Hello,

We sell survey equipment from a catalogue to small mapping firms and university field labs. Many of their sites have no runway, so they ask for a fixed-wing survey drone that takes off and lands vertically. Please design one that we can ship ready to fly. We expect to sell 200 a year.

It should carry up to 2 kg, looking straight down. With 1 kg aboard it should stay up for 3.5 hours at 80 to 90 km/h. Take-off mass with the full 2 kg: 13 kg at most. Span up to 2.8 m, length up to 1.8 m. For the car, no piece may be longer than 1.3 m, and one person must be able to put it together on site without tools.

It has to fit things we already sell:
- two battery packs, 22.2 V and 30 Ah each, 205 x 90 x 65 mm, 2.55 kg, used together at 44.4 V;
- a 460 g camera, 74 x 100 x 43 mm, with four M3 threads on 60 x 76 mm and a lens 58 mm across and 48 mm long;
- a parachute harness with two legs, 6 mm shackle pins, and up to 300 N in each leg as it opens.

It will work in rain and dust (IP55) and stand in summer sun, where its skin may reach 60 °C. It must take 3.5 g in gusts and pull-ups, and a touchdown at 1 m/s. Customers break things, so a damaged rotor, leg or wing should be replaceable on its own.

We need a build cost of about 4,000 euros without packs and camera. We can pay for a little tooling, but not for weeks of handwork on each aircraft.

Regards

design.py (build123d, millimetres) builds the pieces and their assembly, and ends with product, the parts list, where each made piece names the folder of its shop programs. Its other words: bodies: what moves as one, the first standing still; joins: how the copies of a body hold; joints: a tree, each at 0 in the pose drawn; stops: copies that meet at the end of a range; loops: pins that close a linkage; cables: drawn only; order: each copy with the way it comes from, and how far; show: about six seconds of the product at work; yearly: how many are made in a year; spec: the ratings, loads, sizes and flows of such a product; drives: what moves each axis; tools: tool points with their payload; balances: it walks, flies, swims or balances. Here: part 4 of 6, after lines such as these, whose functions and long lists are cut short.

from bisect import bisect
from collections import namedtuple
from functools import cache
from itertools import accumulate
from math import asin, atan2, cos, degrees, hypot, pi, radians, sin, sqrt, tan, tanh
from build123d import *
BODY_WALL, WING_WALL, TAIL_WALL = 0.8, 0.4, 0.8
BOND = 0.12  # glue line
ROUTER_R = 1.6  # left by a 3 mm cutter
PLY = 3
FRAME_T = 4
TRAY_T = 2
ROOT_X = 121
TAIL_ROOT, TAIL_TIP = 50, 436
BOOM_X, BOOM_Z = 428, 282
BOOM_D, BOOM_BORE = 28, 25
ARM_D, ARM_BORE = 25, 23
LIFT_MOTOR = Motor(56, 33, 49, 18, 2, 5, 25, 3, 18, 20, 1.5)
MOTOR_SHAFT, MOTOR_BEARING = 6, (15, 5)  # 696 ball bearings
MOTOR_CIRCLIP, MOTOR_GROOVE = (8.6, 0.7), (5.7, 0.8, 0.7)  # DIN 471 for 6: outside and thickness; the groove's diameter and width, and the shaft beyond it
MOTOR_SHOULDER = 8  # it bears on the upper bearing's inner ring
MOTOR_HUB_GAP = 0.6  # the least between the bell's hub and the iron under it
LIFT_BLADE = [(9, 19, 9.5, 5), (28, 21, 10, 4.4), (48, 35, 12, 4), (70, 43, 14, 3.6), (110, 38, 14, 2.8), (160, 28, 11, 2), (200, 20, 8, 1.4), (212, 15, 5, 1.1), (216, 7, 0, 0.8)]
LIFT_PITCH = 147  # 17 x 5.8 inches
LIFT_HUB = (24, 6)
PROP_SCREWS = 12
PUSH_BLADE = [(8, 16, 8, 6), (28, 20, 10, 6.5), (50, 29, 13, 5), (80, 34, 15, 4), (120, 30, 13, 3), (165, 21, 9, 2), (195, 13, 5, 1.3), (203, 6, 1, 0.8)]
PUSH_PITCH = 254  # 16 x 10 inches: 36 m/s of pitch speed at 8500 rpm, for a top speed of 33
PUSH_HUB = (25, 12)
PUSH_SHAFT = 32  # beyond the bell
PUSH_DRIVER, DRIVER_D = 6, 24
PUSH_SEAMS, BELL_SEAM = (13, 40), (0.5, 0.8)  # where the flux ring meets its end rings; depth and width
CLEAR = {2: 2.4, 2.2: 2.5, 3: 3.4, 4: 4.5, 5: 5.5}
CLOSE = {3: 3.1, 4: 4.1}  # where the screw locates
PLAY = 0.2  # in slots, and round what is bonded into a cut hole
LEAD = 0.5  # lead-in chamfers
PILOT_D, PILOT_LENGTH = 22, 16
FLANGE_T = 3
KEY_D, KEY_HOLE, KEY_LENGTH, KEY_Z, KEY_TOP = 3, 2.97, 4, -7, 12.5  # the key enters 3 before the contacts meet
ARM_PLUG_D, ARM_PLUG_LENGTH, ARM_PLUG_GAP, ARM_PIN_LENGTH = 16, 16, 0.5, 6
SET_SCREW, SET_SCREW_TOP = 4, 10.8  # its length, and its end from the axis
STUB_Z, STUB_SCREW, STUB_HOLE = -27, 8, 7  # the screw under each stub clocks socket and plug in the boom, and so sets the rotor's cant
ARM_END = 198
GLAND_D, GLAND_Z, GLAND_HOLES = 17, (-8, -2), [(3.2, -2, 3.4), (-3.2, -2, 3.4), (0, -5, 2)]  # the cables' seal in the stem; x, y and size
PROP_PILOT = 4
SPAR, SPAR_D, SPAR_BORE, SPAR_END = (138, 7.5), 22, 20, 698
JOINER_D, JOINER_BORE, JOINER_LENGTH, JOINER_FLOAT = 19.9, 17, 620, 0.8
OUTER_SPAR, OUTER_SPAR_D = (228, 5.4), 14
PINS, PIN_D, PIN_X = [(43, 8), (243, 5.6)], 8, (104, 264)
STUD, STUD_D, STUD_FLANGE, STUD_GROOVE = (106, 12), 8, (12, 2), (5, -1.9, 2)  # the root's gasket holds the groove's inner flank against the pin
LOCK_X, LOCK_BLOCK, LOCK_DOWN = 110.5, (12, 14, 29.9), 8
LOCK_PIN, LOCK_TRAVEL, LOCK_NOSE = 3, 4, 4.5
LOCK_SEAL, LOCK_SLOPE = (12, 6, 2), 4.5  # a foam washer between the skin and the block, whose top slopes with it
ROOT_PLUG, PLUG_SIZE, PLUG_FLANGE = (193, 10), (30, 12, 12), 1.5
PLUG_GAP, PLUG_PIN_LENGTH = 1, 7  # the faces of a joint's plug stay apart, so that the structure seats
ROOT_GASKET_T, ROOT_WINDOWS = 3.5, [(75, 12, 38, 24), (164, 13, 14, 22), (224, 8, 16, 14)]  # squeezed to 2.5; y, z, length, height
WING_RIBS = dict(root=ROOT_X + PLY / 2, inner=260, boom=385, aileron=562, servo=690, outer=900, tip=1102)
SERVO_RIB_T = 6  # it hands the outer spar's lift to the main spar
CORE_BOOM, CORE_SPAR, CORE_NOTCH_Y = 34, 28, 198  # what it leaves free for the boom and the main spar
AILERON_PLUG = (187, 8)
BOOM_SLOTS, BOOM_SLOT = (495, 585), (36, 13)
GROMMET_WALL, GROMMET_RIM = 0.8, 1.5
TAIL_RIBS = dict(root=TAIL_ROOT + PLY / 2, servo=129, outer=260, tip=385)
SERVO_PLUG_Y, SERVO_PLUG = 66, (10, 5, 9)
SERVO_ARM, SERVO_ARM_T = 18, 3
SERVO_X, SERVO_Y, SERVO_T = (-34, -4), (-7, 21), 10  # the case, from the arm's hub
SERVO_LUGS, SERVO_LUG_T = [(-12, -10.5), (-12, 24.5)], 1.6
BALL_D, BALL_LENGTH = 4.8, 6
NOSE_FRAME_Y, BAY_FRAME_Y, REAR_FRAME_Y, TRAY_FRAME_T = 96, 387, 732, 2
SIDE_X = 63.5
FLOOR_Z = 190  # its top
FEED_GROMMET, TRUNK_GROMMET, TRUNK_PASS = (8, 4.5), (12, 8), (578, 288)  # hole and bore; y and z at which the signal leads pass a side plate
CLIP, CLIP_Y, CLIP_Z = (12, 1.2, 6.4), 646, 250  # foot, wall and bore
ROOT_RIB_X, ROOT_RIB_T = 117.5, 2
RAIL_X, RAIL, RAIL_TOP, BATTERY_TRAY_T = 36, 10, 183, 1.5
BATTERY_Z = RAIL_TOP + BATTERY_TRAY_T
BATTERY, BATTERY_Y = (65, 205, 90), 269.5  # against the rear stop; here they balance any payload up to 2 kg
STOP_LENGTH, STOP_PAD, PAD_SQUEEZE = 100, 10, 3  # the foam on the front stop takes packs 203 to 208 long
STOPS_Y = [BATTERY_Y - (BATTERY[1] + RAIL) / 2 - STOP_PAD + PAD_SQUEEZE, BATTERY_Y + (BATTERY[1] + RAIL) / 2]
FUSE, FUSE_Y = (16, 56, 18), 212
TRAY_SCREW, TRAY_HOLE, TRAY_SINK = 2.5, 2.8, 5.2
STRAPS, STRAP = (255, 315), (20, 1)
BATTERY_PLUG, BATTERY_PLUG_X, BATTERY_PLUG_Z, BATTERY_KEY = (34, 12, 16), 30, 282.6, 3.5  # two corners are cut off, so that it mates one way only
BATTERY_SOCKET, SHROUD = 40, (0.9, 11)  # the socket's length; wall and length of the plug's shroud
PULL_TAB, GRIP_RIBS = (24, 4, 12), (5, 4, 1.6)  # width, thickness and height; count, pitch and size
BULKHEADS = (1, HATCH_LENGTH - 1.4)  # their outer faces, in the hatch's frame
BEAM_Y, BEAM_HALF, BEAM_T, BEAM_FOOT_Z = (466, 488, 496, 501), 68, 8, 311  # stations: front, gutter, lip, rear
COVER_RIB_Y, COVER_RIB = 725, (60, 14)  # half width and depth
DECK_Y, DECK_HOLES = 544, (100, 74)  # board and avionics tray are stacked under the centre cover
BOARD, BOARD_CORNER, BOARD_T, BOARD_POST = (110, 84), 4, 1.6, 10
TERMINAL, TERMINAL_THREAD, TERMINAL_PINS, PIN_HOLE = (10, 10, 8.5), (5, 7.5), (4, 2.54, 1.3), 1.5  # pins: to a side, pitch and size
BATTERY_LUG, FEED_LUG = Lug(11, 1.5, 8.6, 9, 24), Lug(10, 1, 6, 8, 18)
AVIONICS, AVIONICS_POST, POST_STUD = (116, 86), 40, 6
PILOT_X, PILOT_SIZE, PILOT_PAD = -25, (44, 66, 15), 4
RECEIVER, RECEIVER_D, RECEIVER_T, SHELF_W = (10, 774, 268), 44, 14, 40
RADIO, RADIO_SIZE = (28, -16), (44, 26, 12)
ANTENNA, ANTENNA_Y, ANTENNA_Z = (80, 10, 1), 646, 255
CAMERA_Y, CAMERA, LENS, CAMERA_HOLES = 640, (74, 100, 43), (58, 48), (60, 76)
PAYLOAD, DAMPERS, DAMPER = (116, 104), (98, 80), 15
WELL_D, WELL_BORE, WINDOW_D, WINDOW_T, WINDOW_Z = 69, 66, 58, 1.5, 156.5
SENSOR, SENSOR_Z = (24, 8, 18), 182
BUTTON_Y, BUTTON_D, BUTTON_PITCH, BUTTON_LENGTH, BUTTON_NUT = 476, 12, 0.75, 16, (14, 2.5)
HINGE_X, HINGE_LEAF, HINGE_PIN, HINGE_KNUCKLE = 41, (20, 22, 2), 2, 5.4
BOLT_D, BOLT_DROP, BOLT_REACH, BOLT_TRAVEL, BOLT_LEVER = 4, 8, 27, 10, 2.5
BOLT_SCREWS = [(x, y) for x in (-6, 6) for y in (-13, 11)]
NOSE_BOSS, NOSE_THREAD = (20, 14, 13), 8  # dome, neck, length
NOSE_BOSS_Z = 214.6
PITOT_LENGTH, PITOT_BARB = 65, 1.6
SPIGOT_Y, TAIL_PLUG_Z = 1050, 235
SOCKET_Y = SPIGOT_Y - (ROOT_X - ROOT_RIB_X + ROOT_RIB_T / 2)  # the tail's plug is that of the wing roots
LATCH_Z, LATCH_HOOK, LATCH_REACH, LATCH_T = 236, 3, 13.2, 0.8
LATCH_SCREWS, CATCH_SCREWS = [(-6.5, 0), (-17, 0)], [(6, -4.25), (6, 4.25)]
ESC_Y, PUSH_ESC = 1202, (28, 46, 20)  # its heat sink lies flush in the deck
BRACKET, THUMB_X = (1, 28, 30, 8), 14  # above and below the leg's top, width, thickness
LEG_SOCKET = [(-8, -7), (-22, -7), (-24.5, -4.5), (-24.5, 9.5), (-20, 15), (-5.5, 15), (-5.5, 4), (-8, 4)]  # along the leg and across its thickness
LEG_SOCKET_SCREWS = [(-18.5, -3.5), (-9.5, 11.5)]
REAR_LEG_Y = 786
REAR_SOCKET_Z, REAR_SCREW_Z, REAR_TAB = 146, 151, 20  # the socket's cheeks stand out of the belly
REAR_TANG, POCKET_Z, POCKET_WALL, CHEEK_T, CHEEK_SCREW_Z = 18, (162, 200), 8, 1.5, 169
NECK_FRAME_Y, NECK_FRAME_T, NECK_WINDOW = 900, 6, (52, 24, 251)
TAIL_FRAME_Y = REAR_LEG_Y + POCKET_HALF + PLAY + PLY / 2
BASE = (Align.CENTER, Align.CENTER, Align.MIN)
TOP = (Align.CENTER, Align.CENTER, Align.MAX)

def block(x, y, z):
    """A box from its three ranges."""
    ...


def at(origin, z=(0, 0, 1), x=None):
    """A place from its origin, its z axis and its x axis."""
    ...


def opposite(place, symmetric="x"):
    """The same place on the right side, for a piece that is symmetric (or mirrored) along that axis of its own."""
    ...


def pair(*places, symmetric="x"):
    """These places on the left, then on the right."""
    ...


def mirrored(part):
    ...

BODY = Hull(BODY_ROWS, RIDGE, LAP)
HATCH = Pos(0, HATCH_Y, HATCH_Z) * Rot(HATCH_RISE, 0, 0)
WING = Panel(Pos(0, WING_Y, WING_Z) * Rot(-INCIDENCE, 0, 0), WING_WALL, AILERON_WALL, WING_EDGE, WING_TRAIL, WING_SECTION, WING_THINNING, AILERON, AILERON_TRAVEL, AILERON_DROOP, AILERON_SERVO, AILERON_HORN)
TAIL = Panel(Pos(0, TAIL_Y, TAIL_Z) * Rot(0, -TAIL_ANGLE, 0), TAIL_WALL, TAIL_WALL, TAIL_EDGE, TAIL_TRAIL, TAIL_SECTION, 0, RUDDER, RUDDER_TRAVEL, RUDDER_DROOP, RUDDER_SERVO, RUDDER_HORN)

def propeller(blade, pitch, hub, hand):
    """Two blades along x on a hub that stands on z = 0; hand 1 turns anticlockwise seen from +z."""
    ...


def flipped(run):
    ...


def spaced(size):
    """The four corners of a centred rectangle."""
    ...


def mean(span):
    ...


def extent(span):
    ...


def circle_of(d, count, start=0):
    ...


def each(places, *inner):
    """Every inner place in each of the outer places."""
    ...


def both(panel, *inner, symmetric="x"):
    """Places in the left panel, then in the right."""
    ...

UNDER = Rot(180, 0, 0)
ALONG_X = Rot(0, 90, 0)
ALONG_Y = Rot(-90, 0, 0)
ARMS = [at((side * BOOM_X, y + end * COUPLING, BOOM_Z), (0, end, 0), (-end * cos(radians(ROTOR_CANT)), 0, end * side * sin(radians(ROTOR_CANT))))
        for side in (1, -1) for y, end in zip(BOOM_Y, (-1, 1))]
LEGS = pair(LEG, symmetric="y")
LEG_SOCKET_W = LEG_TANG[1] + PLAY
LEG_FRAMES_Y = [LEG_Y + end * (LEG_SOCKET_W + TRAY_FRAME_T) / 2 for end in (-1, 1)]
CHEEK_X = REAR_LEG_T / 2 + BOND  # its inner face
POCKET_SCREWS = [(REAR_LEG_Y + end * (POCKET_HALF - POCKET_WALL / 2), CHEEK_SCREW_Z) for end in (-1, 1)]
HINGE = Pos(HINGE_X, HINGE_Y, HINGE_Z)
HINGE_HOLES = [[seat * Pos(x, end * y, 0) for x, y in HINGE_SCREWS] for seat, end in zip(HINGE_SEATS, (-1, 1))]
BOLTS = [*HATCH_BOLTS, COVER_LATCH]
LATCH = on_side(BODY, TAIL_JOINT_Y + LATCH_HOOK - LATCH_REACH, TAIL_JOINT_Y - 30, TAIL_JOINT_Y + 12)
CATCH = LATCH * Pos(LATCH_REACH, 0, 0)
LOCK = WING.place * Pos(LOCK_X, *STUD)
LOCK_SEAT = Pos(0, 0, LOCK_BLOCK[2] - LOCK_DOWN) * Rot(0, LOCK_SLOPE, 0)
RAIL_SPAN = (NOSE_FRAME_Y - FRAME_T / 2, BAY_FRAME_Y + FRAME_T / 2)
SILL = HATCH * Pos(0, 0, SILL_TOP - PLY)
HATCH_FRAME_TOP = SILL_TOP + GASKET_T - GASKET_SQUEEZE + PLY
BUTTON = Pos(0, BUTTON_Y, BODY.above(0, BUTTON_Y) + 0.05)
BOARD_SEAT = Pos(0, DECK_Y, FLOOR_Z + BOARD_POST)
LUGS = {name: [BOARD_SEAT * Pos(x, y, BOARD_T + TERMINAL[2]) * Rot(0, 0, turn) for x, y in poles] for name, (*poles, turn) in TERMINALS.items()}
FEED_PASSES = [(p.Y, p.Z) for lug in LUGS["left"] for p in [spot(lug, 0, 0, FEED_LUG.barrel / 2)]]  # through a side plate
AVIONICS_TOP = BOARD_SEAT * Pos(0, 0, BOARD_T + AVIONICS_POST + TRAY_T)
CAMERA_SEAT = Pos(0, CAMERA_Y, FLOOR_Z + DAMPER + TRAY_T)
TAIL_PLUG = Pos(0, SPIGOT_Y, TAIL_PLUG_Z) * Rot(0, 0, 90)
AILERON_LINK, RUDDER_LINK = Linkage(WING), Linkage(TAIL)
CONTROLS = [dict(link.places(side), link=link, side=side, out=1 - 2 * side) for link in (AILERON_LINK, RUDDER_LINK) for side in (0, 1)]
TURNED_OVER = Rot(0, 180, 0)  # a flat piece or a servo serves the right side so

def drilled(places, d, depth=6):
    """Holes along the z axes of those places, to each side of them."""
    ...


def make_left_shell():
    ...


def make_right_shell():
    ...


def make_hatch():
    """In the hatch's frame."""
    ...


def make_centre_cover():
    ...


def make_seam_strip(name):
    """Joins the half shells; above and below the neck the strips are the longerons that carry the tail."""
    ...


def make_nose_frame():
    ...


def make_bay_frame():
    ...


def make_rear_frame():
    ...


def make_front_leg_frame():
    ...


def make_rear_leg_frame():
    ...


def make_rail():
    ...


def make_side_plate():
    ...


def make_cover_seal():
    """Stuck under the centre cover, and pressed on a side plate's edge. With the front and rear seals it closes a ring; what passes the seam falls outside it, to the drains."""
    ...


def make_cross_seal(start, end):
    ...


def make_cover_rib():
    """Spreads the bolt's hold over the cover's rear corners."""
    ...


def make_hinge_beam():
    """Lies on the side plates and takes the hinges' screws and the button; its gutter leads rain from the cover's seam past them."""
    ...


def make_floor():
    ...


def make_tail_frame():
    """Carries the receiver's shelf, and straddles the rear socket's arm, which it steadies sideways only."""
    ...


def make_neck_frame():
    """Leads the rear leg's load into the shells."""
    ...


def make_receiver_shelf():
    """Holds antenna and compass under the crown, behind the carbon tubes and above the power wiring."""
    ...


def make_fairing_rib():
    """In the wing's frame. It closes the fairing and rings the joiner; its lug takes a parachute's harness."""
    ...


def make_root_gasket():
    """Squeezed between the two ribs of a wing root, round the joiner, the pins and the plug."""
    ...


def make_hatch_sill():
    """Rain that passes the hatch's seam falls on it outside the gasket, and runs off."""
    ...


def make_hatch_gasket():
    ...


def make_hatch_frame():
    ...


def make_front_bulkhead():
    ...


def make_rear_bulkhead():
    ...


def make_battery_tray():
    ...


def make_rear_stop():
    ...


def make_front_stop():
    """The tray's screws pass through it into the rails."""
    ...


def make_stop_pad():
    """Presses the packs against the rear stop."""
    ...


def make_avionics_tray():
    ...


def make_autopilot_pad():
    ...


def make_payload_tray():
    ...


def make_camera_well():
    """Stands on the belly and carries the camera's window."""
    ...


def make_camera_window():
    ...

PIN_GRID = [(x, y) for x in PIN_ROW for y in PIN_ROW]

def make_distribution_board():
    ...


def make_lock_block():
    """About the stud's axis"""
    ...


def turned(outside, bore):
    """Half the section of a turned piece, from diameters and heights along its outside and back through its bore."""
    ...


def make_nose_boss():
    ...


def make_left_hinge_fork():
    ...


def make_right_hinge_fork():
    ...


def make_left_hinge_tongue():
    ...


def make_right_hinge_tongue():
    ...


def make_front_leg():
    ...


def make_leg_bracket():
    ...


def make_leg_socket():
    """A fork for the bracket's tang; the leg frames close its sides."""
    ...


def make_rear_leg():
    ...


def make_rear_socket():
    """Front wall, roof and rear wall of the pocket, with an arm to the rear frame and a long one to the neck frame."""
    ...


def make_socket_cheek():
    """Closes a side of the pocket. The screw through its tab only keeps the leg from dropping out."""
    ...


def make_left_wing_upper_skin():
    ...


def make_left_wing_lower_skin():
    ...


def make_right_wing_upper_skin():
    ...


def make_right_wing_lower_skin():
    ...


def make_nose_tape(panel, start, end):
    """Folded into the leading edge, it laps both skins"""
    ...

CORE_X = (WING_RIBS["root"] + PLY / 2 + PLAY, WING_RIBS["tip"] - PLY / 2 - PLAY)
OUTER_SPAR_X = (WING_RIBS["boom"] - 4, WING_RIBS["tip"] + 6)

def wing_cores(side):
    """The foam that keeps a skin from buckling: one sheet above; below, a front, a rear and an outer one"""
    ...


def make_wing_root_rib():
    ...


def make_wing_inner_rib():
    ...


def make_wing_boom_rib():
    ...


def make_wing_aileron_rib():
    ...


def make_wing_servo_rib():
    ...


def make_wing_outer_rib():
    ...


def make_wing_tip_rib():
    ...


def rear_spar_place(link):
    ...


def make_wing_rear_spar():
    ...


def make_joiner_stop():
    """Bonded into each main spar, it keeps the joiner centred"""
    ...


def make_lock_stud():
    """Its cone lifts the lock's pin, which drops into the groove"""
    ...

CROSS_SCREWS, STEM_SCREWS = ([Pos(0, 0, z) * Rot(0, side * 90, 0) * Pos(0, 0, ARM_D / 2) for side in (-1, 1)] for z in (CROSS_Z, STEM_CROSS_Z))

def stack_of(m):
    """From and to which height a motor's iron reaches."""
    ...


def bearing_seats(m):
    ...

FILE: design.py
def make_motor_bell(m):
    """Flux ring, magnets, vented top and shaft."""
    low, high = stack_of(m)
    ring, roof = m.d - 2 * m.wall, m.height - 7.5
    hub = max(roof, high + MOTOR_HUB_GAP)
    (first, second), (groove, width, beyond) = bearing_seats(m), MOTOR_GROOVE
    end, shoulder = first - width - beyond, second + MOTOR_BEARING[1]
    shaft = [(0, end), (MOTOR_SHAFT, end), (MOTOR_SHAFT, first - width), (groove, first - width), (groove, first), (MOTOR_SHAFT, first),
             (MOTOR_SHAFT, shoulder), (MOTOR_SHOULDER, shoulder), (MOTOR_SHOULDER, hub)]
    section = turned([(m.d, m.base + 1), (m.d, m.height - 5.5), (m.d - 4, m.height - 3.5), (26, m.height), (0, m.height)],
                     [*shaft, (24, hub), (28, roof + 4), (ring - 2, roof + 1.5), (ring, roof), (ring, m.base + 1)])
    with BuildPart() as bell:
        revolve(section, axis=Axis.Z)
        with Locations((0, 0, low)), PolarLocations((ring + m.stator + 1) / 4, m.magnets):
            Box((ring - m.stator - 1) / 2, pi * m.stator / m.magnets * 0.7, high - low, align=BASE)
        with BuildSketch(Plane.XY.offset(roof + 1)):
            with PolarLocations(m.d / 2 - 8, 6, 30):
                SlotOverall(13, 6, rotation=90)
        extrude(amount=8, mode=Mode.SUBTRACT)
        with Locations((0, 0, m.height)):
            if m is LIFT_MOTOR:
                Cylinder(PROP_PILOT / 2, LIFT_HUB[1] - 2, align=BASE)
            else:
                Cylinder(MOTOR_SHAFT / 2, PUSH_SHAFT, align=BASE)
        if m is LIFT_MOTOR:
            drilled([Pos(x, y, m.height) for x, y in circle_of(PROP_SCREWS, 2)], 3)  # M3
        else:
            with BuildSketch(Plane.XZ):
                with Locations(*[(m.d / 2, z) for z in PUSH_SEAMS]):
                    Rectangle(2 * BELL_SEAM[0], BELL_SEAM[1])
            revolve(axis=Axis.Z, mode=Mode.SUBTRACT)
    return bell.part


def make_motor_circlip():
    """Under the lower bearing; it holds the bell against a pull"""
    outer, thick = MOTOR_CIRCLIP
    with BuildPart() as circlip:
        with BuildSketch():
            Circle(outer / 2)
            Circle(MOTOR_GROOVE[0] / 2, mode=Mode.SUBTRACT)
            Rectangle(outer, 1, align=(Align.MIN, Align.CENTER), mode=Mode.SUBTRACT)
        extrude(amount=-thick)
    return circlip.part


def make_pusher_driver():
    """The knurled collar on which the propeller sits."""
    with BuildPart() as driver:
        add(make_ring(DRIVER_D, MOTOR_SHAFT, PUSH_DRIVER))
        with PolarLocations(DRIVER_D / 2, 24):
            Box(0.8, 0.8, PUSH_DRIVER, rotation=(0, 0, 45), align=BASE, mode=Mode.SUBTRACT)
    return driver.part


def make_ring(outer, bore, length):
    """A tube, rod, washer or sealed bearing."""
    with BuildPart() as ring:
        with BuildSketch():
            Circle(outer / 2)
            if bore:
                Circle(bore / 2, mode=Mode.SUBTRACT)
        extrude(amount=length)
    return ring.part


def make_arm_tube():
    with BuildPart() as tube:
        with Locations((0, 0, FLANGE_T)):
            add(make_ring(ARM_D, ARM_BORE, ARM_END - FLANGE_T))
        drilled(CROSS_SCREWS + each([Pos(0, 0, ARM_END)], *STEM_SCREWS), CLOSE[3], 3)  # in one jig
    return tube.part


def make_lift_propeller(hand):
    with BuildPart() as prop:
        add(propeller(LIFT_BLADE, LIFT_PITCH, LIFT_HUB, hand))
        drilled([Pos()], PROP_PILOT + 0.05, 10)
        drilled([Pos(x, y, 0) for x, y in circle_of(PROP_SCREWS, 2)], 3.2, 10)
    return prop.part


def make_pusher_propeller():
    with BuildPart() as prop:
        add(propeller(PUSH_BLADE, PUSH_PITCH, PUSH_HUB, 1))
        drilled([Pos()], MOTOR_SHAFT + 0.05, 20)
    return prop.part


def make_case(size, corner=3):
    """An electronic unit in its case."""
    with BuildPart() as case:
        with BuildSketch():
            RectangleRounded(*size[:2], corner)
        extrude(amount=size[2])
        chamfer(case.edges().group_by(Axis.Z)[-1], corner / 3)
    return case.part


def make_receiver():
    with BuildPart() as receiver:
        Cylinder(RECEIVER_D / 2, RECEIVER_T, align=BASE)
        fillet(receiver.edges().group_by(Axis.Z)[-1], 5)
    return receiver.part


def make_camera():
    with BuildPart() as camera:
        add(make_case(CAMERA, 5))
        Cylinder(LENS[0] / 2, LENS[1], align=TOP)
        with Locations((0, 0, -LENS[1])):
            Cone(LENS[0] / 2 - 5, LENS[0] / 2 - 12, 4, align=BASE, mode=Mode.SUBTRACT)
        drilled([Pos(x, y, 0) for x, y in spaced(CAMERA_HOLES)], 3)  # M3
    return camera.part


def make_pusher_controller():
    """Its top is a grooved heat sink."""
    width, length, depth = PUSH_ESC
    with BuildPart() as controller:
        with BuildSketch():
            RectangleRounded(width, length, ROUTER_R)
        extrude(amount=-depth)
        with GridLocations(3, 0, 8, 1):
            Box(1.4, length - 4, 2, align=TOP, mode=Mode.SUBTRACT)
    return controller.part


def make_battery():
    with BuildPart() as pack:
        Box(*BATTERY, align=BASE)
        fillet(pack.edges().filter_by(Axis.Y), 5)
    return pack.part


def make_strap():
    width, thick = STRAP
    top = BATTERY_Z + BATTERY[2]
    side = [(RAIL_X + RAIL / 2, RAIL_TOP - RAIL), (BATTERY[0] + 0.5, RAIL_TOP), (BATTERY[0] + 0.5, top - 2.9), (BATTERY[0] - 2.4, top)]
    with BuildPart() as strap:
        with BuildSketch(Plane.XZ):
            inner = Polygon(*side, *flipped(side), align=None)
            offset(amount=thick)
            add(inner, mode=Mode.SUBTRACT)
        extrude(amount=width / 2, both=True)
    return strap.part


def make_plug(size, pins, male, reach=None, gap=0.0):
    """Half of a keyed plug. The male half lies on +x, and the female one ends `gap` before it; pins: y, z and diameter."""
    width, height, length = size
    reach = reach or length / 2
    with BuildPart() as plug:
        with BuildSketch(Plane.YZ.offset(0 if male else -gap)):
            if width == height:
                Circle(width / 2)
            else:
                RectangleRounded(width, height, 1)
        extrude(amount=length if male else -length)
        for y, z, d in pins:
            with Locations(Pos(0, y, z) * ALONG_X):
                Cylinder(d / 2 + 0.05 * (not male), reach + 0.5 * (not male), align=TOP, mode=Mode.ADD if male else Mode.SUBTRACT)
            if not male:  # lead-in
                with Locations(Pos(-gap, y, z) * ALONG_X):
                    Cone(d / 2, d / 2 + LEAD, LEAD, align=TOP, mode=Mode.SUBTRACT)
    return plug.part


def make_joint_plug(male):
    """Its flange lies behind the rib or wall that holds it."""
    width, height, _ = PLUG_SIZE
    with BuildPart() as plug:
        add(make_plug(PLUG_SIZE, POWER_PINS, male, PLUG_PIN_LENGTH, PLUG_GAP))
        with BuildSketch(Plane.YZ.offset(PLY if male else SOCKET_Y - SPIGOT_Y - PLUG_FLANGE)):
            RectangleRounded(width + 2 * PLUG_FLANGE, height + 2 * PLUG_FLANGE, 1 + PLUG_FLANGE)
            RectangleRounded(width, height, 1, mode=Mode.SUBTRACT)
        extrude(amount=PLUG_FLANGE)
    return plug.part


def make_arm_plug(male):
    """The tip of a screw stands in its side, and clocks it."""
    z, tip = (KEY_Z, SET_SCREW_TOP - SET_SCREW) if male else (STUB_Z, BOOM_D / 2 - STUB_SCREW - 0.6)
    with BuildPart() as plug:
        add(make_plug((ARM_PLUG_D, ARM_PLUG_D, ARM_PLUG_LENGTH), ARM_PINS, male, ARM_PIN_LENGTH, ARM_PLUG_GAP))
        with Locations((z + PILOT_LENGTH - ARM_PLUG_GAP, 0, -tip)):
            Cylinder(CLOSE[3] / 2, ARM_PLUG_D, align=TOP, mode=Mode.SUBTRACT)
    return plug.part


def keyed_outline(inset):
    """The section of a battery plug's shroud, so far inside its outside."""
    with BuildSketch(mode=Mode.PRIVATE) as section:
        Rectangle(BATTERY_PLUG[0] - 2 * inset, BATTERY_PLUG[1] - 2 * inset)
        chamfer(section.vertices().group_by(Axis.X)[-1], BATTERY_KEY - inset / 2)
    return section.sketch


def make_battery_plug():
    """The aircraft's half: a keyed shroud covers its pins."""
    wall, reach = SHROUD
    shroud = keyed_outline(0) - keyed_outline(wall)
    with BuildPart() as plug:
        add(make_plug(BATTERY_PLUG, BATTERY_PINS, True, reach - 1))
        with BuildSketch(Plane.YZ):
            add(shroud)
        extrude(amount=-reach)
    return plug.part


def make_battery_socket():
    """A pack's half: a finger hooks behind its tab, or two grip its ribbed flanks."""
    (width, height, _), (wall, reach), (count, pitch, rib) = BATTERY_PLUG, SHROUD, GRIP_RIBS
    nose = keyed_outline(wall + 0.05)
    with BuildPart() as socket:
        add(make_plug((width, height, BATTERY_SOCKET), BATTERY_PINS, False, reach - 1))
        with BuildSketch(Plane.YZ):
            Rectangle(width + 1, height + 1)
            add(nose, mode=Mode.SUBTRACT)
        extrude(amount=-reach, mode=Mode.SUBTRACT)
        with BuildSketch(Plane.YZ.offset(-BATTERY_SOCKET)):
            RectangleRounded(PULL_TAB[0], height / 2 + PULL_TAB[2], 3, align=(Align.CENTER, Align.MIN))
        extrude(amount=PULL_TAB[1])
        with Locations((-(BATTERY_SOCKET + reach) / 2, 0, 0)), GridLocations(pitch, width, count, 2):
            Cylinder(rib / 2, height - 3)
    return socket.part


def make_terminal():
    """Its top lies at z = 0, and its pins are soldered into the board."""
    with BuildPart() as terminal:
        Box(*TERMINAL, align=TOP)
        with Locations(*[(x, y, -TERMINAL[2]) for x, y in PIN_GRID]):
            Cylinder(TERMINAL_PINS[2] / 2, BOARD_T + 1, align=TOP)
        drilled([Pos()], *TERMINAL_THREAD)  # M5
    return terminal.part


def make_lug(lug):
    """A ring tongue, with its barrel along x."""
    with BuildPart() as ring:
        with BuildSketch():
            Circle(lug.ring / 2)
            Rectangle(lug.start + 2, lug.barrel - 1, align=(Align.MIN, Align.CENTER))
            Circle((TERMINAL_THREAD[0] + 0.3) / 2, mode=Mode.SUBTRACT)
        extrude(amount=lug.thick)
        with Locations(Pos(lug.start, 0, lug.barrel / 2 + 0.05) * ALONG_X):
            Cylinder(lug.barrel / 2, lug.end - lug.start, align=BASE)
    return ring.part


def make_round_grommet(hole, bore):
    """Pushed into a side plate, which lies about z = 0, from +z."""
    rim, near, far = hole + 2 * GROMMET_RIM, PLY / 2, PLY / 2 + GROMMET_RIM
    section = turned([(hole - 1, -far), (hole + 0.8, -near), (hole, -near), (hole, near), (rim, near), (rim, far)], [(bore, far), (bore, -far)])
    with BuildPart() as grommet:
        revolve(section, axis=Axis.Z)
    return grommet.part


def make_cable_clip():
    """The cables run along y."""
    foot, wall, bore = CLIP
    with BuildPart() as clip:
        with BuildSketch(Plane.XZ):
            Rectangle(foot, wall, align=(Align.CENTER, Align.MIN))
            with Locations((0, wall + bore / 2 + 0.2)):
                Circle(bore / 2 + wall)
                Circle(bore / 2, mode=Mode.SUBTRACT)
                Rectangle(wall, bore, align=(Align.CENTER, Align.MIN), mode=Mode.SUBTRACT)
        extrude(amount=foot / 2, both=True)
    return clip.part


def make_gland():
    with BuildPart() as gland:
        with BuildSketch(Plane.XY.offset(GLAND_Z[0])):
            Circle(GLAND_D / 2)
            for x, y, d in GLAND_HOLES:
                with Locations((x, y)):
                    Circle(d / 2, mode=Mode.SUBTRACT)
        extrude(amount=extent(GLAND_Z))
    return gland.part


POWER_PINS = [(-10, 0, 4.5), (10, 0, 3.5), *((y, z, 1) for y in (-3, 0, 3) for z in (-2, 2))]
ARM_PINS = [(-4, 1, 3.5), (4, 1, 3.5), (-1.5, -4.5, 1), (1.5, -4.5, 1)]
SERVO_PINS = [(y, 0, 0.8) for y in (-2.5, 0, 2.5)]
BATTERY_PINS = [(-8, 0, 8), (8, 0, 8)]


def make_servo_case():
    with BuildPart() as case:
        with Locations((mean(SERVO_X), mean(SERVO_Y), 0)):
            Box(extent(SERVO_X), extent(SERVO_Y), SERVO_T)
        chamfer(case.edges().filter_by(Axis.X), 1)
        with BuildSketch():
            with Locations((SERVO_LUGS[0][0], mean(SERVO_Y))):
                SlotCenterToCenter(SERVO_LUGS[1][1] - SERVO_LUGS[0][1], 5.6, rotation=90)
            with Locations(*SERVO_LUGS):
                Circle(CLEAR[2.2] / 2, mode=Mode.SUBTRACT)
        extrude(amount=SERVO_LUG_T / 2, both=True)
        drilled([Pos(SERVO_X[1], 0, 0) * ALONG_X], 5.05)
    return case.part


def make_servo_arm():
    """The splined output shaft and its arm, which hangs along -z."""
    with BuildPart() as arm:
        with BuildSketch(Plane.YZ):
            Circle(4)
            with Locations((0, -SERVO_ARM)):
                Circle(2.6)
            Polygon((-4, 0), (-2.6, -SERVO_ARM), (2.6, -SERVO_ARM), (4, 0), align=None)
            with Locations((0, -SERVO_ARM)):
                Circle(2 / 2, mode=Mode.SUBTRACT)  # M2
        extrude(amount=SERVO_ARM_T / 2, both=True)
        with Locations(ALONG_X):
            Cylinder(2.5, 5.5 - SERVO_X[1], align=TOP)
    return arm.part


def make_pushrod(length):
    """An M2 rod along y with a ball link at each end."""
    with BuildPart() as rod:
        with Locations(ALONG_Y):
            Cylinder(1, length, align=BASE)
        for y, align in ((0, BASE), (length, TOP)):
            with Locations(Pos(0, y, 0) * ALONG_Y):
                Cylinder(2, 13, align=align)
            with Locations(Pos(0, y, 0) * ALONG_X):
                Cylinder(3.6, 3)
                Cylinder(BALL_D / 2 + 0.03, 5, mode=Mode.SUBTRACT)
    return rod.part


def make_link_ball():
    half = BALL_LENGTH / 2
    section = turned([(BALL_D + 0.8, -half), (BALL_D + 0.8, -2.1), (BALL_D, -2.1), (BALL_D, 2.1), (BALL_D + 0.8, 2.1), (BALL_D + 0.8, half)], [(2.05, half), (2.05, -half)])
    with BuildPart() as ball:
        revolve(section, axis=Axis.Z)
    return ball.part


def make_bolt_body():
    """A sprung hatch bolt, under the skin at z = 0."""
    with BuildPart() as body:
        with BuildSketch():
            with Locations((0, -1)):
                RectangleRounded(16, 30, 2)
            with Locations(*BOLT_SCREWS):
                Circle(2 / 2, mode=Mode.SUBTRACT)  # M2
        extrude(amount=-2.5)
        with Locations((0, -3, 0)):
            Box(7, 34, BOLT_DROP + 3.3, align=TOP)
        with Locations(Pos(0, -19, -BOLT_DROP) * ALONG_Y):
            Cylinder(BOLT_D / 2 + 0.04, 40, align=BASE, mode=Mode.SUBTRACT)
        with BuildSketch():
            with Locations((0, -BOLT_TRAVEL / 2)):
                SlotCenterToCenter(BOLT_TRAVEL, BOLT_LEVER + 0.06, rotation=90)
        extrude(amount=-BOLT_DROP, mode=Mode.SUBTRACT)
    return body.part


def make_bolt_pin():
    with BuildPart() as pin:
        with Locations(Pos(0, -4, -BOLT_DROP) * ALONG_Y):
            Cylinder(BOLT_D / 2, BOLT_REACH + 4, align=BASE)
        chamfer(pin.edges().sort_by(Axis.Y)[-1], 1)
        with Locations((0, 0, -BOLT_DROP)):
            Cylinder(BOLT_LEVER / 2, BOLT_DROP + 11, align=BASE)
        fillet(pin.edges().sort_by(Axis.Z)[-1], 1)
    return pin.part


LOCK_TOP = LOCK_BLOCK[2] - LOCK_DOWN + 4


def make_lock_body():
    """About the stud's axis: the index plunger's M6 body."""
    with BuildPart() as body:
        with Locations((0, 0, LOCK_NOSE)):
            add(make_ring(6, LOCK_PIN + 0.06, LOCK_TOP - LOCK_NOSE))
    return body.part


def make_lock_pin():
    """Its sprung pin and pull knob."""
    tip, top = STUD_GROOVE[0] / 2 + 0.1, LOCK_TOP
    section = turned([(0, tip), (LOCK_PIN, tip), (LOCK_PIN, top), (4, top), (4, top + 2), (9, top + 3), (9, top + 8), (7, top + 9)], [(0, top + 9)])
    with BuildPart() as pin:
        revolve(section, axis=Axis.Z)
    return pin.part


def make_button():
    section = turned([(0, -BUTTON_LENGTH), (BUTTON_D, -BUTTON_LENGTH), (BUTTON_D, 0), (BUTTON_D + 4, 0), (BUTTON_D + 3, 1.2), (BUTTON_D - 2, 1.2), (BUTTON_D - 3, 2.2)], [(0, 2.2)])
    with BuildPart() as button:
        revolve(section, axis=Axis.Z)
    return button.part


def make_grommet():
    """Lines a cable slot in the +x wall of a boom tube."""
    length, width = BOOM_SLOT
    with BuildPart() as grommet:
        for grow, bore in ((-PLAY / 2, BOOM_BORE - 1), (2 * GROMMET_RIM, BOOM_D)):
            with BuildSketch(Plane.YZ, mode=Mode.PRIVATE) as side:
                SlotOverall(length + grow, width + grow)
                SlotOverall(length - 2 * GROMMET_WALL, width - 2 * GROMMET_WALL, mode=Mode.SUBTRACT)
            wall = Solid.make_cylinder(BOOM_D / 2 + GROMMET_WALL, 2 * length, Plane.XZ.offset(-length)) - Solid.make_cylinder(bore / 2, 2 * length, Plane.XZ.offset(-length))
            add(extrude(side.sketch, amount=BOOM_D, mode=Mode.PRIVATE) & wall)
    return grommet.part

def make_pitot_tube():
    """Along z from its seat on the nose boss; two barbs, which pass through the thread's core, lead total and static pressure away."""
    section = turned([(NOSE_THREAD, NOSE_BOSS[2]), (NOSE_THREAD, 0), (10, 0), (8.5, -6), (4, 3 - PITOT_LENGTH), (2.6, -PITOT_LENGTH)], [(1.5, -PITOT_LENGTH), (1.5, -5), (0, -5), (0, NOSE_BOSS[2])])
    with BuildPart() as tube:
        revolve(section, axis=Axis.Z)
        with Locations((-PITOT_BARB, 0, NOSE_BOSS[2]), (PITOT_BARB, 0, NOSE_BOSS[2])):
            Cylinder(1, 8, align=BASE)
    return tube.part


LATCH_PIVOT, LATCH_BAIL, LATCH_WIRE, LATCH_WIDTH = (0, 5), (-4, 3.6), 1.8, 15  # x and z of each pivot


def make_latch_base():
    with BuildPart() as base:
        with BuildSketch(Plane.XZ):
            with Locations(LATCH_PIVOT):
                Circle(2.7)
            Rectangle(5.4, LATCH_PIVOT[1], align=(Align.CENTER, Align.MIN))
        extrude(amount=3.75, both=True)
        Box(6, 5.9, 10, align=BASE, mode=Mode.SUBTRACT)
        add(block((-21, 2.7), (-3.75, 3.75), (0, LATCH_T)))
        with Locations(Pos(0, 0, LATCH_PIVOT[1]) * ALONG_Y):
            Cylinder(1, 10.4)
        drilled([Pos(x, y, 0) for x, y in LATCH_SCREWS], 2.7)
    return base.part


def make_latch_lever():
    top = LATCH_PIVOT[1] + 3.8
    with BuildPart() as lever:
        with BuildSketch(Plane.XZ):
            with Locations(LATCH_PIVOT):
                Circle(3.8)
            Polygon((0, top), (-21, top), (-25, top + 1.6), (-25, top + 0.8), (-21, top - LATCH_T), (-18, top - 1.8), (-5, 1.7), (0, 1.2), align=None)
            for pivot, d in ((LATCH_PIVOT, 2), (LATCH_BAIL, LATCH_WIRE)):
                with Locations(pivot):
                    Circle(d / 2 + 0.05, mode=Mode.SUBTRACT)
        extrude(amount=4.7, both=True)
        add(block((-30, 5), (-3.9, 3.9), (0, top - LATCH_T)), mode=Mode.SUBTRACT)
        drilled([Pos(x, y, top) for x, y in LATCH_SCREWS], 5.6, 2)  # windows over the screws
    return lever.part


def make_latch_bail():
    (x, z), y = LATCH_BAIL, (LATCH_WIDTH - LATCH_WIRE) / 2
    nose = LATCH_REACH + LATCH_WIRE / 2
    with BuildPart() as bail:
        with BuildLine():
            FilletPolyline((x, -3.9, z), (x, -y, z), (nose, -y, z), (nose, y, z), (x, y, z), (x, 3.9, z), radius=1.5)
        with BuildSketch(Plane((x, -3.9, z), z_dir=(0, -1, 0))):
            Circle(LATCH_WIRE / 2)
        sweep()
    return bail.part


def make_latch_catch():
    top = LATCH_BAIL[1] + LATCH_WIRE / 2 + 0.2
    with BuildPart() as catch:
        with BuildSketch():
            RectangleRounded(9.5, LATCH_WIDTH, 1.2, align=(Align.MIN, Align.CENTER))
            with Locations(*CATCH_SCREWS):
                Circle(2.7 / 2, mode=Mode.SUBTRACT)
        extrude(amount=LATCH_T)
        with BuildSketch(Plane.XZ):
            Polygon((0.5, 0), (0.5, LATCH_T), (0, LATCH_T), (0, top), (0.4, top + 1), (-0.4, top + 1.3), (-LATCH_T, top), (-LATCH_T, 0), align=None)
        extrude(amount=3.75, both=True)
    return catch.part


# ---- Standard parts ----

HEADS = {"ISO7380": {3: (5.7, 1.65), 4: (7.6, 2.2), 5: (9.5, 2.75)}, "ISO4762": {2: (3.8, 2), 4: (7, 4)}, "ISO7045": {2: (4, 1.6)}, "TAPPING": {2.2: (4.2, 1.83)}}
SOCKETS = {"ISO7380": {3: 2, 4: 2.5, 5: 3}, "ISO4762": {2: 1.5, 4: 3}}


def make_screw(standard, d, length):
    across, high = HEADS[standard][d]
    with BuildPart() as screw:
        Cylinder(across / 2, high, align=BASE)
        fillet(screw.edges().sort_by(Axis.Z)[-1], high * (0.15 if standard == "ISO4762" else 0.7))
        with BuildSketch(Plane.XY.offset(high)):
            if standard in SOCKETS:
                RegularPolygon(SOCKETS[standard][d] / 2, 6, major_radius=False)
            else:
                Rectangle(across / 2, 0.5)
                Rectangle(0.5, across / 2)
        extrude(amount=-0.6 * high, mode=Mode.SUBTRACT)
        Cylinder(d / 2, length, align=TOP)
    return screw.part


def make_countersunk_screw(d, length, head):
    with BuildPart() as screw:
        Cone(d / 2, head / 2, (head - d) / 2, align=TOP)
        Cylinder(d / 2, length, align=TOP)
        with BuildSketch():
            RegularPolygon(d / 3, 6, major_radius=False)
        extrude(amount=-0.4 * d, mode=Mode.SUBTRACT)
    return screw.part


def make_set_screw(d, length):
    with BuildPart() as screw:
        Cylinder(d / 2, length, align=TOP)
        with BuildSketch():
            RegularPolygon(d / 4, 6, major_radius=False)
        extrude(amount=-d / 2, mode=Mode.SUBTRACT)
    return screw.part


def make_terminal_screw():
    with BuildPart() as screw:
        with Locations((0, 0, 1.2)):
            add(make_screw("ISO7380", TERMINAL_THREAD[0], 8))
        Cylinder(9 / 2, 1.2, align=BASE)
    return screw.part


def make_thumb_screw():
    with BuildPart() as screw:
        Cylinder(10, 4, align=BASE)
        chamfer(screw.edges().filter_by(GeomType.CIRCLE), 0.4)
        with PolarLocations(10, 24):
            Box(0.7, 0.7, 10, rotation=(0, 0, 45), mode=Mode.SUBTRACT)
        Cylinder(5 / 2, 8, align=TOP)
    return screw.part


def make_hexagon(flats, d, length):
    """A nut or a standoff."""
    with BuildPart() as nut:
        with BuildSketch():
            RegularPolygon(flats / 2, 6, major_radius=False)
            Circle(d / 2, mode=Mode.SUBTRACT)
        extrude(amount=length)
    return nut.part


def make_tray_post():
    with BuildPart() as post:
        add(make_hexagon(5.5, 3, AVIONICS_POST))
        with Locations((0, 0, -POST_STUD)):
            Cylinder(3 / 2, POST_STUD + AVIONICS_POST - 10, align=BASE)
    return post.part


def make_damper():
    with BuildPart() as damper:
        Cylinder(DAMPER / 2, DAMPER, align=BASE)
        drilled([Pos(), Pos(0, 0, DAMPER)], 4, 5.5)  # M4
    return damper.part


def make_o_ring(bore, cord=1.5):
    with BuildPart() as ring:
        Torus((bore + cord) / 2, cord / 2)
    return ring.part


# ---- The aircraft ----

def on(place, points, z=0.0, turn=Pos()):
    """Places at those points of a plane."""
    return [place * Pos(x, y, z) * turn for x, y in points]


def flat_at(part, z):
    """Flat pieces and servos serve the right side turned over."""
    return [c[part] * Pos(0, 0, z) * (TURNED_OVER if c["side"] else Pos()) for c in CONTROLS]


FLOOR_UNDER = FLOOR_Z - PLY
DECK_SEAT = Pos(0, DECK_Y, FLOOR_Z)
DAMPER_SEAT = Pos(0, CAMERA_Y, FLOOR_Z)
ARM_PLUGS = each(ARMS, at((0, 0, ARM_PLUG_GAP - PILOT_LENGTH), (0, 1, 0), (0, 0, 1)))
ROOT_PLUGS = both(WING, Pos(ROOT_X, *ROOT_PLUG), symmetric="z")
# Servo plugs: in the saddle, then beside each servo's lid in the wings and in the tail panels
AILERON_PLUG_X, RUDDER_PLUG_X = (ribs["servo"] - thick / 2 + SERVO_PLUG[2] for ribs, thick in ((WING_RIBS, SERVO_RIB_T), (TAIL_RIBS, PLY)))
SERVO_PLUGS = [place for panel, *point in ((TAIL, TAIL_ROOT - PLAY, SERVO_PLUG_Y, 0), (WING, AILERON_PLUG_X, *AILERON_PLUG), (TAIL, RUDDER_PLUG_X, SERVO_PLUG_Y, 0))
               for place in both(panel, Pos(*point), symmetric="z")]
BATTERY_PLUGS = [Pos(side * BATTERY_PLUG_X, BAY_FRAME_Y, BATTERY_PLUG_Z) * Rot(0, 0, 90) for side in (1, -1)]
BALLS = [c["rod"] * Pos(0, y, 0) * Rot(0, 90 * c["out"], 0) for c in CONTROLS for y in (0, c["link"].rod)]
LATCHES, CATCHES = pair(LATCH, symmetric="y"), pair(CATCH, symmetric="y")
LEAF_HOLES = pair(*HINGE_HOLES[0]) + pair(*HINGE_HOLES[1])
NOSE = Pos(0, 0, NOSE_BOSS_Z) * ALONG_Y
BUTTON_NUT_Z = BODY.above(BUTTON_NUT[0] / 2, BEAM_Y[-1], BODY_WALL) - BEAM_T - 0.05
SLEEVE_HALF = ROOT_RIB_X - ROOT_RIB_T / 2 - BOND
INNER_POLE, OUTER_POLE = (BATTERY_PLUG_X + pin for pin, _, _ in BATTERY_PINS)
FUSES_X = (OUTER_POLE, -INNER_POLE)  # in each pack's red lead
SENSOR_SEAT = Pos(0, NOSE_FRAME_Y + (FRAME_T + SENSOR[1]) / 2, SENSOR_Z - SENSOR[2] / 2)
WINDOW_SEAT = Pos(0, CAMERA_Y, WINDOW_Z - (WELL_BORE - WINDOW_D) / 2)
TAPES_X = {"inner": (CORE_X[0], BOOM_X - CORE_BOOM / 2), "outer": (BOOM_X + CORE_BOOM / 2, CORE_X[1]), "tail": (TAIL_ROOT + PLY + PLAY, TAIL_RIBS["tip"] - PLY / 2 - PLAY)}
FEED_LUGS = LUGS["tail"] + LUGS["left"] + LUGS["right"]
CLIP_SEAT = Pos(-SIDE_X - PLY / 2, CLIP_Y, CLIP_Z) * Rot(0, -90, 0)
CHEEK_SCREWS = [Pos(0, y, z) * ALONG_X for y, z in (*POCKET_SCREWS, (REAR_LEG_Y, REAR_SCREW_Z))]

if __name__ == "__main__":
    m2x4, m2x6, m2x8 = make_screw("ISO7045", 2, 4), make_screw("ISO7045", 2, 6), make_screw("ISO4762", 2, 8)
    m3x4, m3x6, m3x8, m3x10, m3x12, m3x16 = (make_screw("ISO7380", 3, length) for length in (4, 6, 8, 10, 12, 16))
    m4x6, m4x8, m4x12 = (make_screw("ISO7380", 4, length) for length in (6, 8, 12))
    tapper, long_tapper = (make_screw("TAPPING", 2.2, length) for length in (6.5, 9.5))
    bearing = make_ring(MOTOR_BEARING[0], MOTOR_SHAFT + 0.03, MOTOR_BEARING[1])

    (upper_core,), (front_core, rear_core, outer_core) = wing_cores(1), wing_cores(-1)
    inner_tape, outer_tape = (make_nose_tape(WING, *TAPES_X[name]) for name in ("inner", "outer"))

    def copies(piece, places):
        return [place * piece for place in places]

    assembly = Compound(children=[
        Pos(0, 0, FLOOR_UNDER) * make_floor(),  # Floor-1
        Location() * make_left_shell(),  # Left shell-1
        Location() * make_right_shell(),  # Right shell-1
        Location() * make_seam_strip("Nose strip"),  # Nose strip-1
        Location() * make_seam_strip("Deck strip"),  # Deck strip-1
        Location() * make_seam_strip("Spine strip"),  # Spine strip-1
        Location() * make_seam_strip("Front keel strip"),  # Front keel strip-1
        Location() * make_seam_strip("Middle keel strip"),  # Middle keel strip-1
        Location() * make_seam_strip("Rear keel strip"),  # Rear keel strip-1
        *copies(make_side_plate(), pair(Pos(SIDE_X, 0, 0))),  # Side plate
        Location() * make_cover_seal(),  # Left seal-1
        Location() * mirrored(make_cover_seal()),  # Right seal-1
        Location() * make_hinge_beam(),  # Hinge beam-1
        Location() * make_cross_seal(*BEAM_Y[2:]),  # Front seal-1
        Location() * make_cross_seal(REAR_FRAME_Y - FRAME_T / 2, REAR_FRAME_Y + FRAME_T / 2),  # Rear seal-1
        Pos(0, NOSE_FRAME_Y, 0) * make_nose_frame(),  # Nose frame-1
        Pos(0, BAY_FRAME_Y, 0) * make_bay_frame(),  # Bay frame-1
        Pos(0, REAR_FRAME_Y, 0) * make_rear_frame(),  # Rear frame-1
        Pos(0, LEG_FRAMES_Y[0], 0) * make_front_leg_frame(),  # Front leg frame-1
        Pos(0, LEG_FRAMES_Y[1], 0) * make_rear_leg_frame(),  # Rear leg frame-1
        *copies(make_rail(), pair(Pos(RAIL_X, mean(RAIL_SPAN), RAIL_TOP))),  # Rail
        Pos(0, TAIL_FRAME_Y, 0) * make_tail_frame(),  # Tail frame-1
        Pos(0, NECK_FRAME_Y, 0) * make_neck_frame(),  # Neck frame-1
        Pos(*RECEIVER) * make_receiver_shelf(),  # Receiver shelf-1
        WING.place * Pos(-SLEEVE_HALF, *SPAR) * ALONG_X * make_ring(SPAR_D, SPAR_BORE, 2 * SLEEVE_HALF),  # Sleeve-1
        WING.place * Pos(-JOINER_LENGTH / 2, *SPAR) * ALONG_X * make_ring(JOINER_D, JOINER_BORE, JOINER_LENGTH),  # Joiner-1
        *copies(make_fairing_rib(), both(WING, Pos(ROOT_RIB_X, 0, 0))),  # Fairing rib
        *copies(make_root_gasket(), both(WING, Pos(ROOT_RIB_X + (ROOT_RIB_T + ROOT_GASKET_T) / 2, 0, 0))),  # Root gasket
        *copies(make_lock_block(), pair(LOCK, symmetric="y")),  # Lock block
        *copies(make_ring(*LOCK_SEAL), pair(LOCK * LOCK_SEAT)),  # Lock seal
        *copies(make_lock_body(), pair(LOCK)),  # Wing lock
        *copies(make_lock_pin(), pair(LOCK)),  # Wing lock pin
        SILL * make_hatch_sill(),  # Hatch sill-1
        SILL * Pos(0, 0, PLY) * make_hatch_gasket(),  # Hatch gasket-1
        HATCH * Pos(0, 0, HATCH_FRAME_TOP - PLY) * make_hatch_frame(),  # Hatch frame-1
        HATCH * Pos(0, BULKHEADS[0] + PLY / 2, 0) * make_front_bulkhead(),  # Front bulkhead-1
        HATCH * Pos(0, BULKHEADS[1] - PLY / 2, 0) * make_rear_bulkhead(),  # Rear bulkhead-1
        HATCH * make_hatch(),  # Hatch-1
        Location() * make_centre_cover(),  # Centre cover-1
        Pos(0, COVER_RIB_Y, 0) * make_cover_rib(),  # Cover rib-1
        *copies(make_bolt_body(), BOLTS),  # Bolt body
        *copies(make_bolt_pin(), BOLTS),  # Bolt pin
        *copies(m2x4, each(BOLTS, *on(Pos(), BOLT_SCREWS, BODY_WALL + 0.4))),  # Bolt screw
        HINGE * make_left_hinge_fork(),  # Left hinge fork-1
        opposite(HINGE) * make_right_hinge_fork(),  # Right hinge fork-1
        HINGE * make_left_hinge_tongue(),  # Left hinge tongue-1
        opposite(HINGE) * make_right_hinge_tongue(),  # Right hinge tongue-1
        *copies(make_ring(HINGE_PIN, 0, HINGE_LEAF[0]), pair(HINGE * Pos(-HINGE_LEAF[0] / 2, 0, 0) * ALONG_X)),  # Hinge pin
        *copies(long_tapper, each(LEAF_HOLES[:4], Pos(0, 0, HINGE_LEAF[2]))),  # Fork screw
        *copies(m2x6, each(LEAF_HOLES[4:], Pos(0, 0, HINGE_LEAF[2]))),  # Leaf screw
        *copies(make_hexagon(4, 2, 2.2), each(LEAF_HOLES[4:], Pos(0, 0, -BODY_WALL - 0.1) * UNDER)),  # Leaf nut
        BUTTON * make_button(),  # Arming button-1
        Pos(0, BUTTON_Y, BUTTON_NUT_Z) * UNDER * make_hexagon(BUTTON_NUT[0], BUTTON_D, BUTTON_NUT[1]),  # Button nut-1
        NOSE * make_nose_boss(),  # Nose boss-1
        NOSE * make_pitot_tube(),  # Pitot tube-1
        SENSOR_SEAT * make_case(SENSOR, 1.5),  # Airspeed sensor-1

        *copies(make_leg_socket(), LEGS),  # Leg socket
        *copies(m4x8, [leg * Pos(x, end * (LEG_SOCKET_W / 2 + TRAY_FRAME_T), z) * Rot(-90 * end, 0, 0) for leg, side in zip(LEGS, (1, -1)) for x, z in LEG_SOCKET_SCREWS for end in (-side, side)]),  # Socket screw
        *copies(make_leg_bracket(), LEGS),  # Leg bracket
        *copies(m4x12, each(LEGS, Pos(min(LEG_SOCKET)[0], 0, BRACKET[3] / 2) * Rot(0, -90, 0))),  # Bracket screw
        *copies(make_front_leg(), LEGS),  # Front leg
        *copies(make_thumb_screw(), each(LEGS, Pos(THUMB_X, 0, BRACKET[3]))),  # Thumb screw
        Location() * make_rear_socket(),  # Rear socket-1
        *copies(make_socket_cheek(), pair(Pos(CHEEK_X + CHEEK_T / 2, 0, 0))),  # Socket cheek
        Location() * make_rear_leg(),  # Rear leg-1
        *copies(m3x16, each(CHEEK_SCREWS, Pos(0, 0, CHEEK_X + CHEEK_T))),  # Rear leg screw
        *copies(make_hexagon(5.5, 3, 4), each(CHEEK_SCREWS, Pos(0, 0, -CHEEK_X - CHEEK_T) * UNDER)),  # Rear leg nut

        Pos(0, 0, RAIL_TOP) * make_battery_tray(),  # Battery tray-1
        Pos(0, STOPS_Y[0], BATTERY_Z) * make_front_stop(),  # Front stop-1
        Pos(0, STOPS_Y[1], BATTERY_Z) * make_rear_stop(),  # Rear stop-1
        Pos(0, STOPS_Y[0] + (RAIL + STOP_PAD) / 2, BATTERY_Z) * make_stop_pad(),  # Stop pad-1
        *copies(make_countersunk_screw(TRAY_SCREW, 20, 2 * TRAY_SCREW), pair(Pos(RAIL_X, STOPS_Y[0], BATTERY_Z + RAIL))),  # Tray screw
        *copies(make_battery(), pair(Pos(BATTERY[0] / 2 + 0.5, BATTERY_Y, BATTERY_Z))),  # Battery
        *copies(make_case(FUSE), [Pos(x, FUSE_Y, BATTERY_Z + BATTERY[2]) for x in FUSES_X]),  # Pack fuse
        *copies(make_strap(), [Pos(0, y, 0) for y in STRAPS]),  # Battery strap
        *copies(make_battery_socket(), BATTERY_PLUGS),  # Battery socket
        *copies(make_battery_plug(), BATTERY_PLUGS),  # Battery plug
        BOARD_SEAT * make_distribution_board(),  # Distribution board-1
        *copies(make_terminal(), LUGS["battery"] + FEED_LUGS),  # Power terminal
        *copies(make_lug(BATTERY_LUG), LUGS["battery"]),  # Battery lug
        *copies(make_lug(FEED_LUG), FEED_LUGS),  # Feed lug
        *copies(make_terminal_screw(), each(LUGS["battery"], Pos(0, 0, BATTERY_LUG.thick)) + each(FEED_LUGS, Pos(0, 0, FEED_LUG.thick))),  # Terminal screw
        *copies(make_round_grommet(*FEED_GROMMET), pair(*(Pos(SIDE_X, y, z) * ALONG_X for y, z in FEED_PASSES))),  # Feed grommet
        *copies(make_round_grommet(*TRUNK_GROMMET), pair(Pos(SIDE_X, *TRUNK_PASS) * ALONG_X)),  # Trunk grommet
        CLIP_SEAT * make_cable_clip(),  # Cable clip-1
        *copies(make_hexagon(5.5, 3, BOARD_POST), on(DECK_SEAT, spaced(DECK_HOLES))),  # Board post
        *copies(make_tray_post(), on(BOARD_SEAT, spaced(DECK_HOLES), BOARD_T)),  # Tray post
        *copies(m3x8, on(DECK_SEAT, spaced(DECK_HOLES), -PLY, UNDER)),  # Post screw
        *copies(m3x6, on(AVIONICS_TOP, spaced(DECK_HOLES))),  # Deck screw
        AVIONICS_TOP * make_avionics_tray(),  # Avionics tray-1
        AVIONICS_TOP * Pos(PILOT_X, 0, 0) * make_autopilot_pad(),  # Autopilot pad-1
        AVIONICS_TOP * Pos(PILOT_X, 0, PILOT_PAD) * make_case(PILOT_SIZE),  # Autopilot-1
        Pos(*RECEIVER) * make_receiver(),  # Satellite receiver-1
        AVIONICS_TOP * Pos(RADIO) * make_case(RADIO_SIZE),  # Radio-1
        Pos(SIDE_X + PLY / 2, ANTENNA_Y, ANTENNA_Z) * ALONG_X * make_case(ANTENNA, 1),  # Antenna-1
        *copies(make_damper(), on(DAMPER_SEAT, spaced(DAMPERS))),  # Damper
        *copies(m4x8, on(DAMPER_SEAT, spaced(DAMPERS), -PLY, UNDER)),  # Damper screw
        *copies(m4x6, on(CAMERA_SEAT, spaced(DAMPERS))),  # Payload screw
        CAMERA_SEAT * make_payload_tray(),  # Payload tray-1
        CAMERA_SEAT * make_camera(),  # Camera-1
        *copies(m3x6, on(CAMERA_SEAT, spaced(CAMERA_HOLES), -TRAY_T, UNDER)),  # Camera screw
        Pos(0, CAMERA_Y, 0) * make_camera_well(),  # Camera well-1
        WINDOW_SEAT * make_camera_window(),  # Camera window-1
        *copies(make_joint_plug(False), [*ROOT_PLUGS, TAIL_PLUG]),  # Joint socket
        *copies(make_joint_plug(True), [*ROOT_PLUGS, TAIL_PLUG]),  # Joint plug

        WING.place * make_left_wing_upper_skin(),  # Left wing upper skin-1
        WING.place * make_left_wing_lower_skin(),  # Left wing lower skin-1
        WING.place * make_right_wing_upper_skin(),  # Right wing upper skin-1
        WING.place * make_right_wing_lower_skin(),  # Right wing lower skin-1
        WING.place * upper_core,  # Left upper core-1
        WING.place * front_core,  # Left front core-1
        WING.place * rear_core,  # Left rear core-1
        WING.place * outer_core,  # Left outer core-1
        WING.place * mirrored(upper_core),  # Right upper core-1
        WING.place * mirrored(front_core),  # Right front core-1
        WING.place * mirrored(rear_core),  # Right rear core-1
        WING.place * mirrored(outer_core),  # Right outer core-1
        WING.place * inner_tape,  # Left inner tape-1
        WING.place * outer_tape,  # Left outer tape-1
        WING.place * mirrored(inner_tape),  # Right inner tape-1
        WING.place * mirrored(outer_tape),  # Right outer tape-1
        *copies(make_ring(SPAR_D, SPAR_BORE, SPAR_END - ROOT_X), both(WING, Pos(ROOT_X, *SPAR) * ALONG_X)),  # Main spar
        *copies(make_ring(OUTER_SPAR_D, OUTER_SPAR_D - 2, extent(OUTER_SPAR_X)), both(WING, Pos(OUTER_SPAR_X[0], *OUTER_SPAR) * ALONG_X)),  # Outer spar
        *copies(make_ring(PIN_D, PIN_D - 3, extent(PIN_X)), both(WING, *(Pos(PIN_X[0], *pin) * ALONG_X for pin in PINS))),  # Incidence pin
        *copies(make_joiner_stop(), both(WING, Pos(JOINER_LENGTH / 2 + JOINER_FLOAT, *SPAR) * ALONG_X)),  # Joiner stop
        *copies(make_lock_stud(), pair(LOCK * ALONG_X)),  # Lock stud
        *copies(make_wing_root_rib(), both(WING, Pos(WING_RIBS["root"], 0, 0))),  # Wing root rib
        *copies(make_wing_inner_rib(), both(WING, Pos(WING_RIBS["inner"], 0, 0))),  # Wing inner rib
        *copies(make_wing_boom_rib(), both(WING, Pos(WING_RIBS["boom"], 0, 0))),  # Wing boom rib
        *copies(make_wing_aileron_rib(), both(WING, Pos(WING_RIBS["aileron"], 0, 0))),  # Wing aileron rib
        *copies(make_wing_servo_rib(), both(WING, Pos(WING_RIBS["servo"], 0, 0))),  # Wing servo rib
        *copies(make_wing_outer_rib(), both(WING, Pos(WING_RIBS["outer"], 0, 0))),  # Wing outer rib
        *copies(make_wing_tip_rib(), both(WING, Pos(WING_RIBS["tip"], 0, 0))),  # Wing tip rib
        *copies(make_wing_rear_spar(), both(WING, rear_spar_place(AILERON_LINK), symmetric="y")),  # Wing rear spar
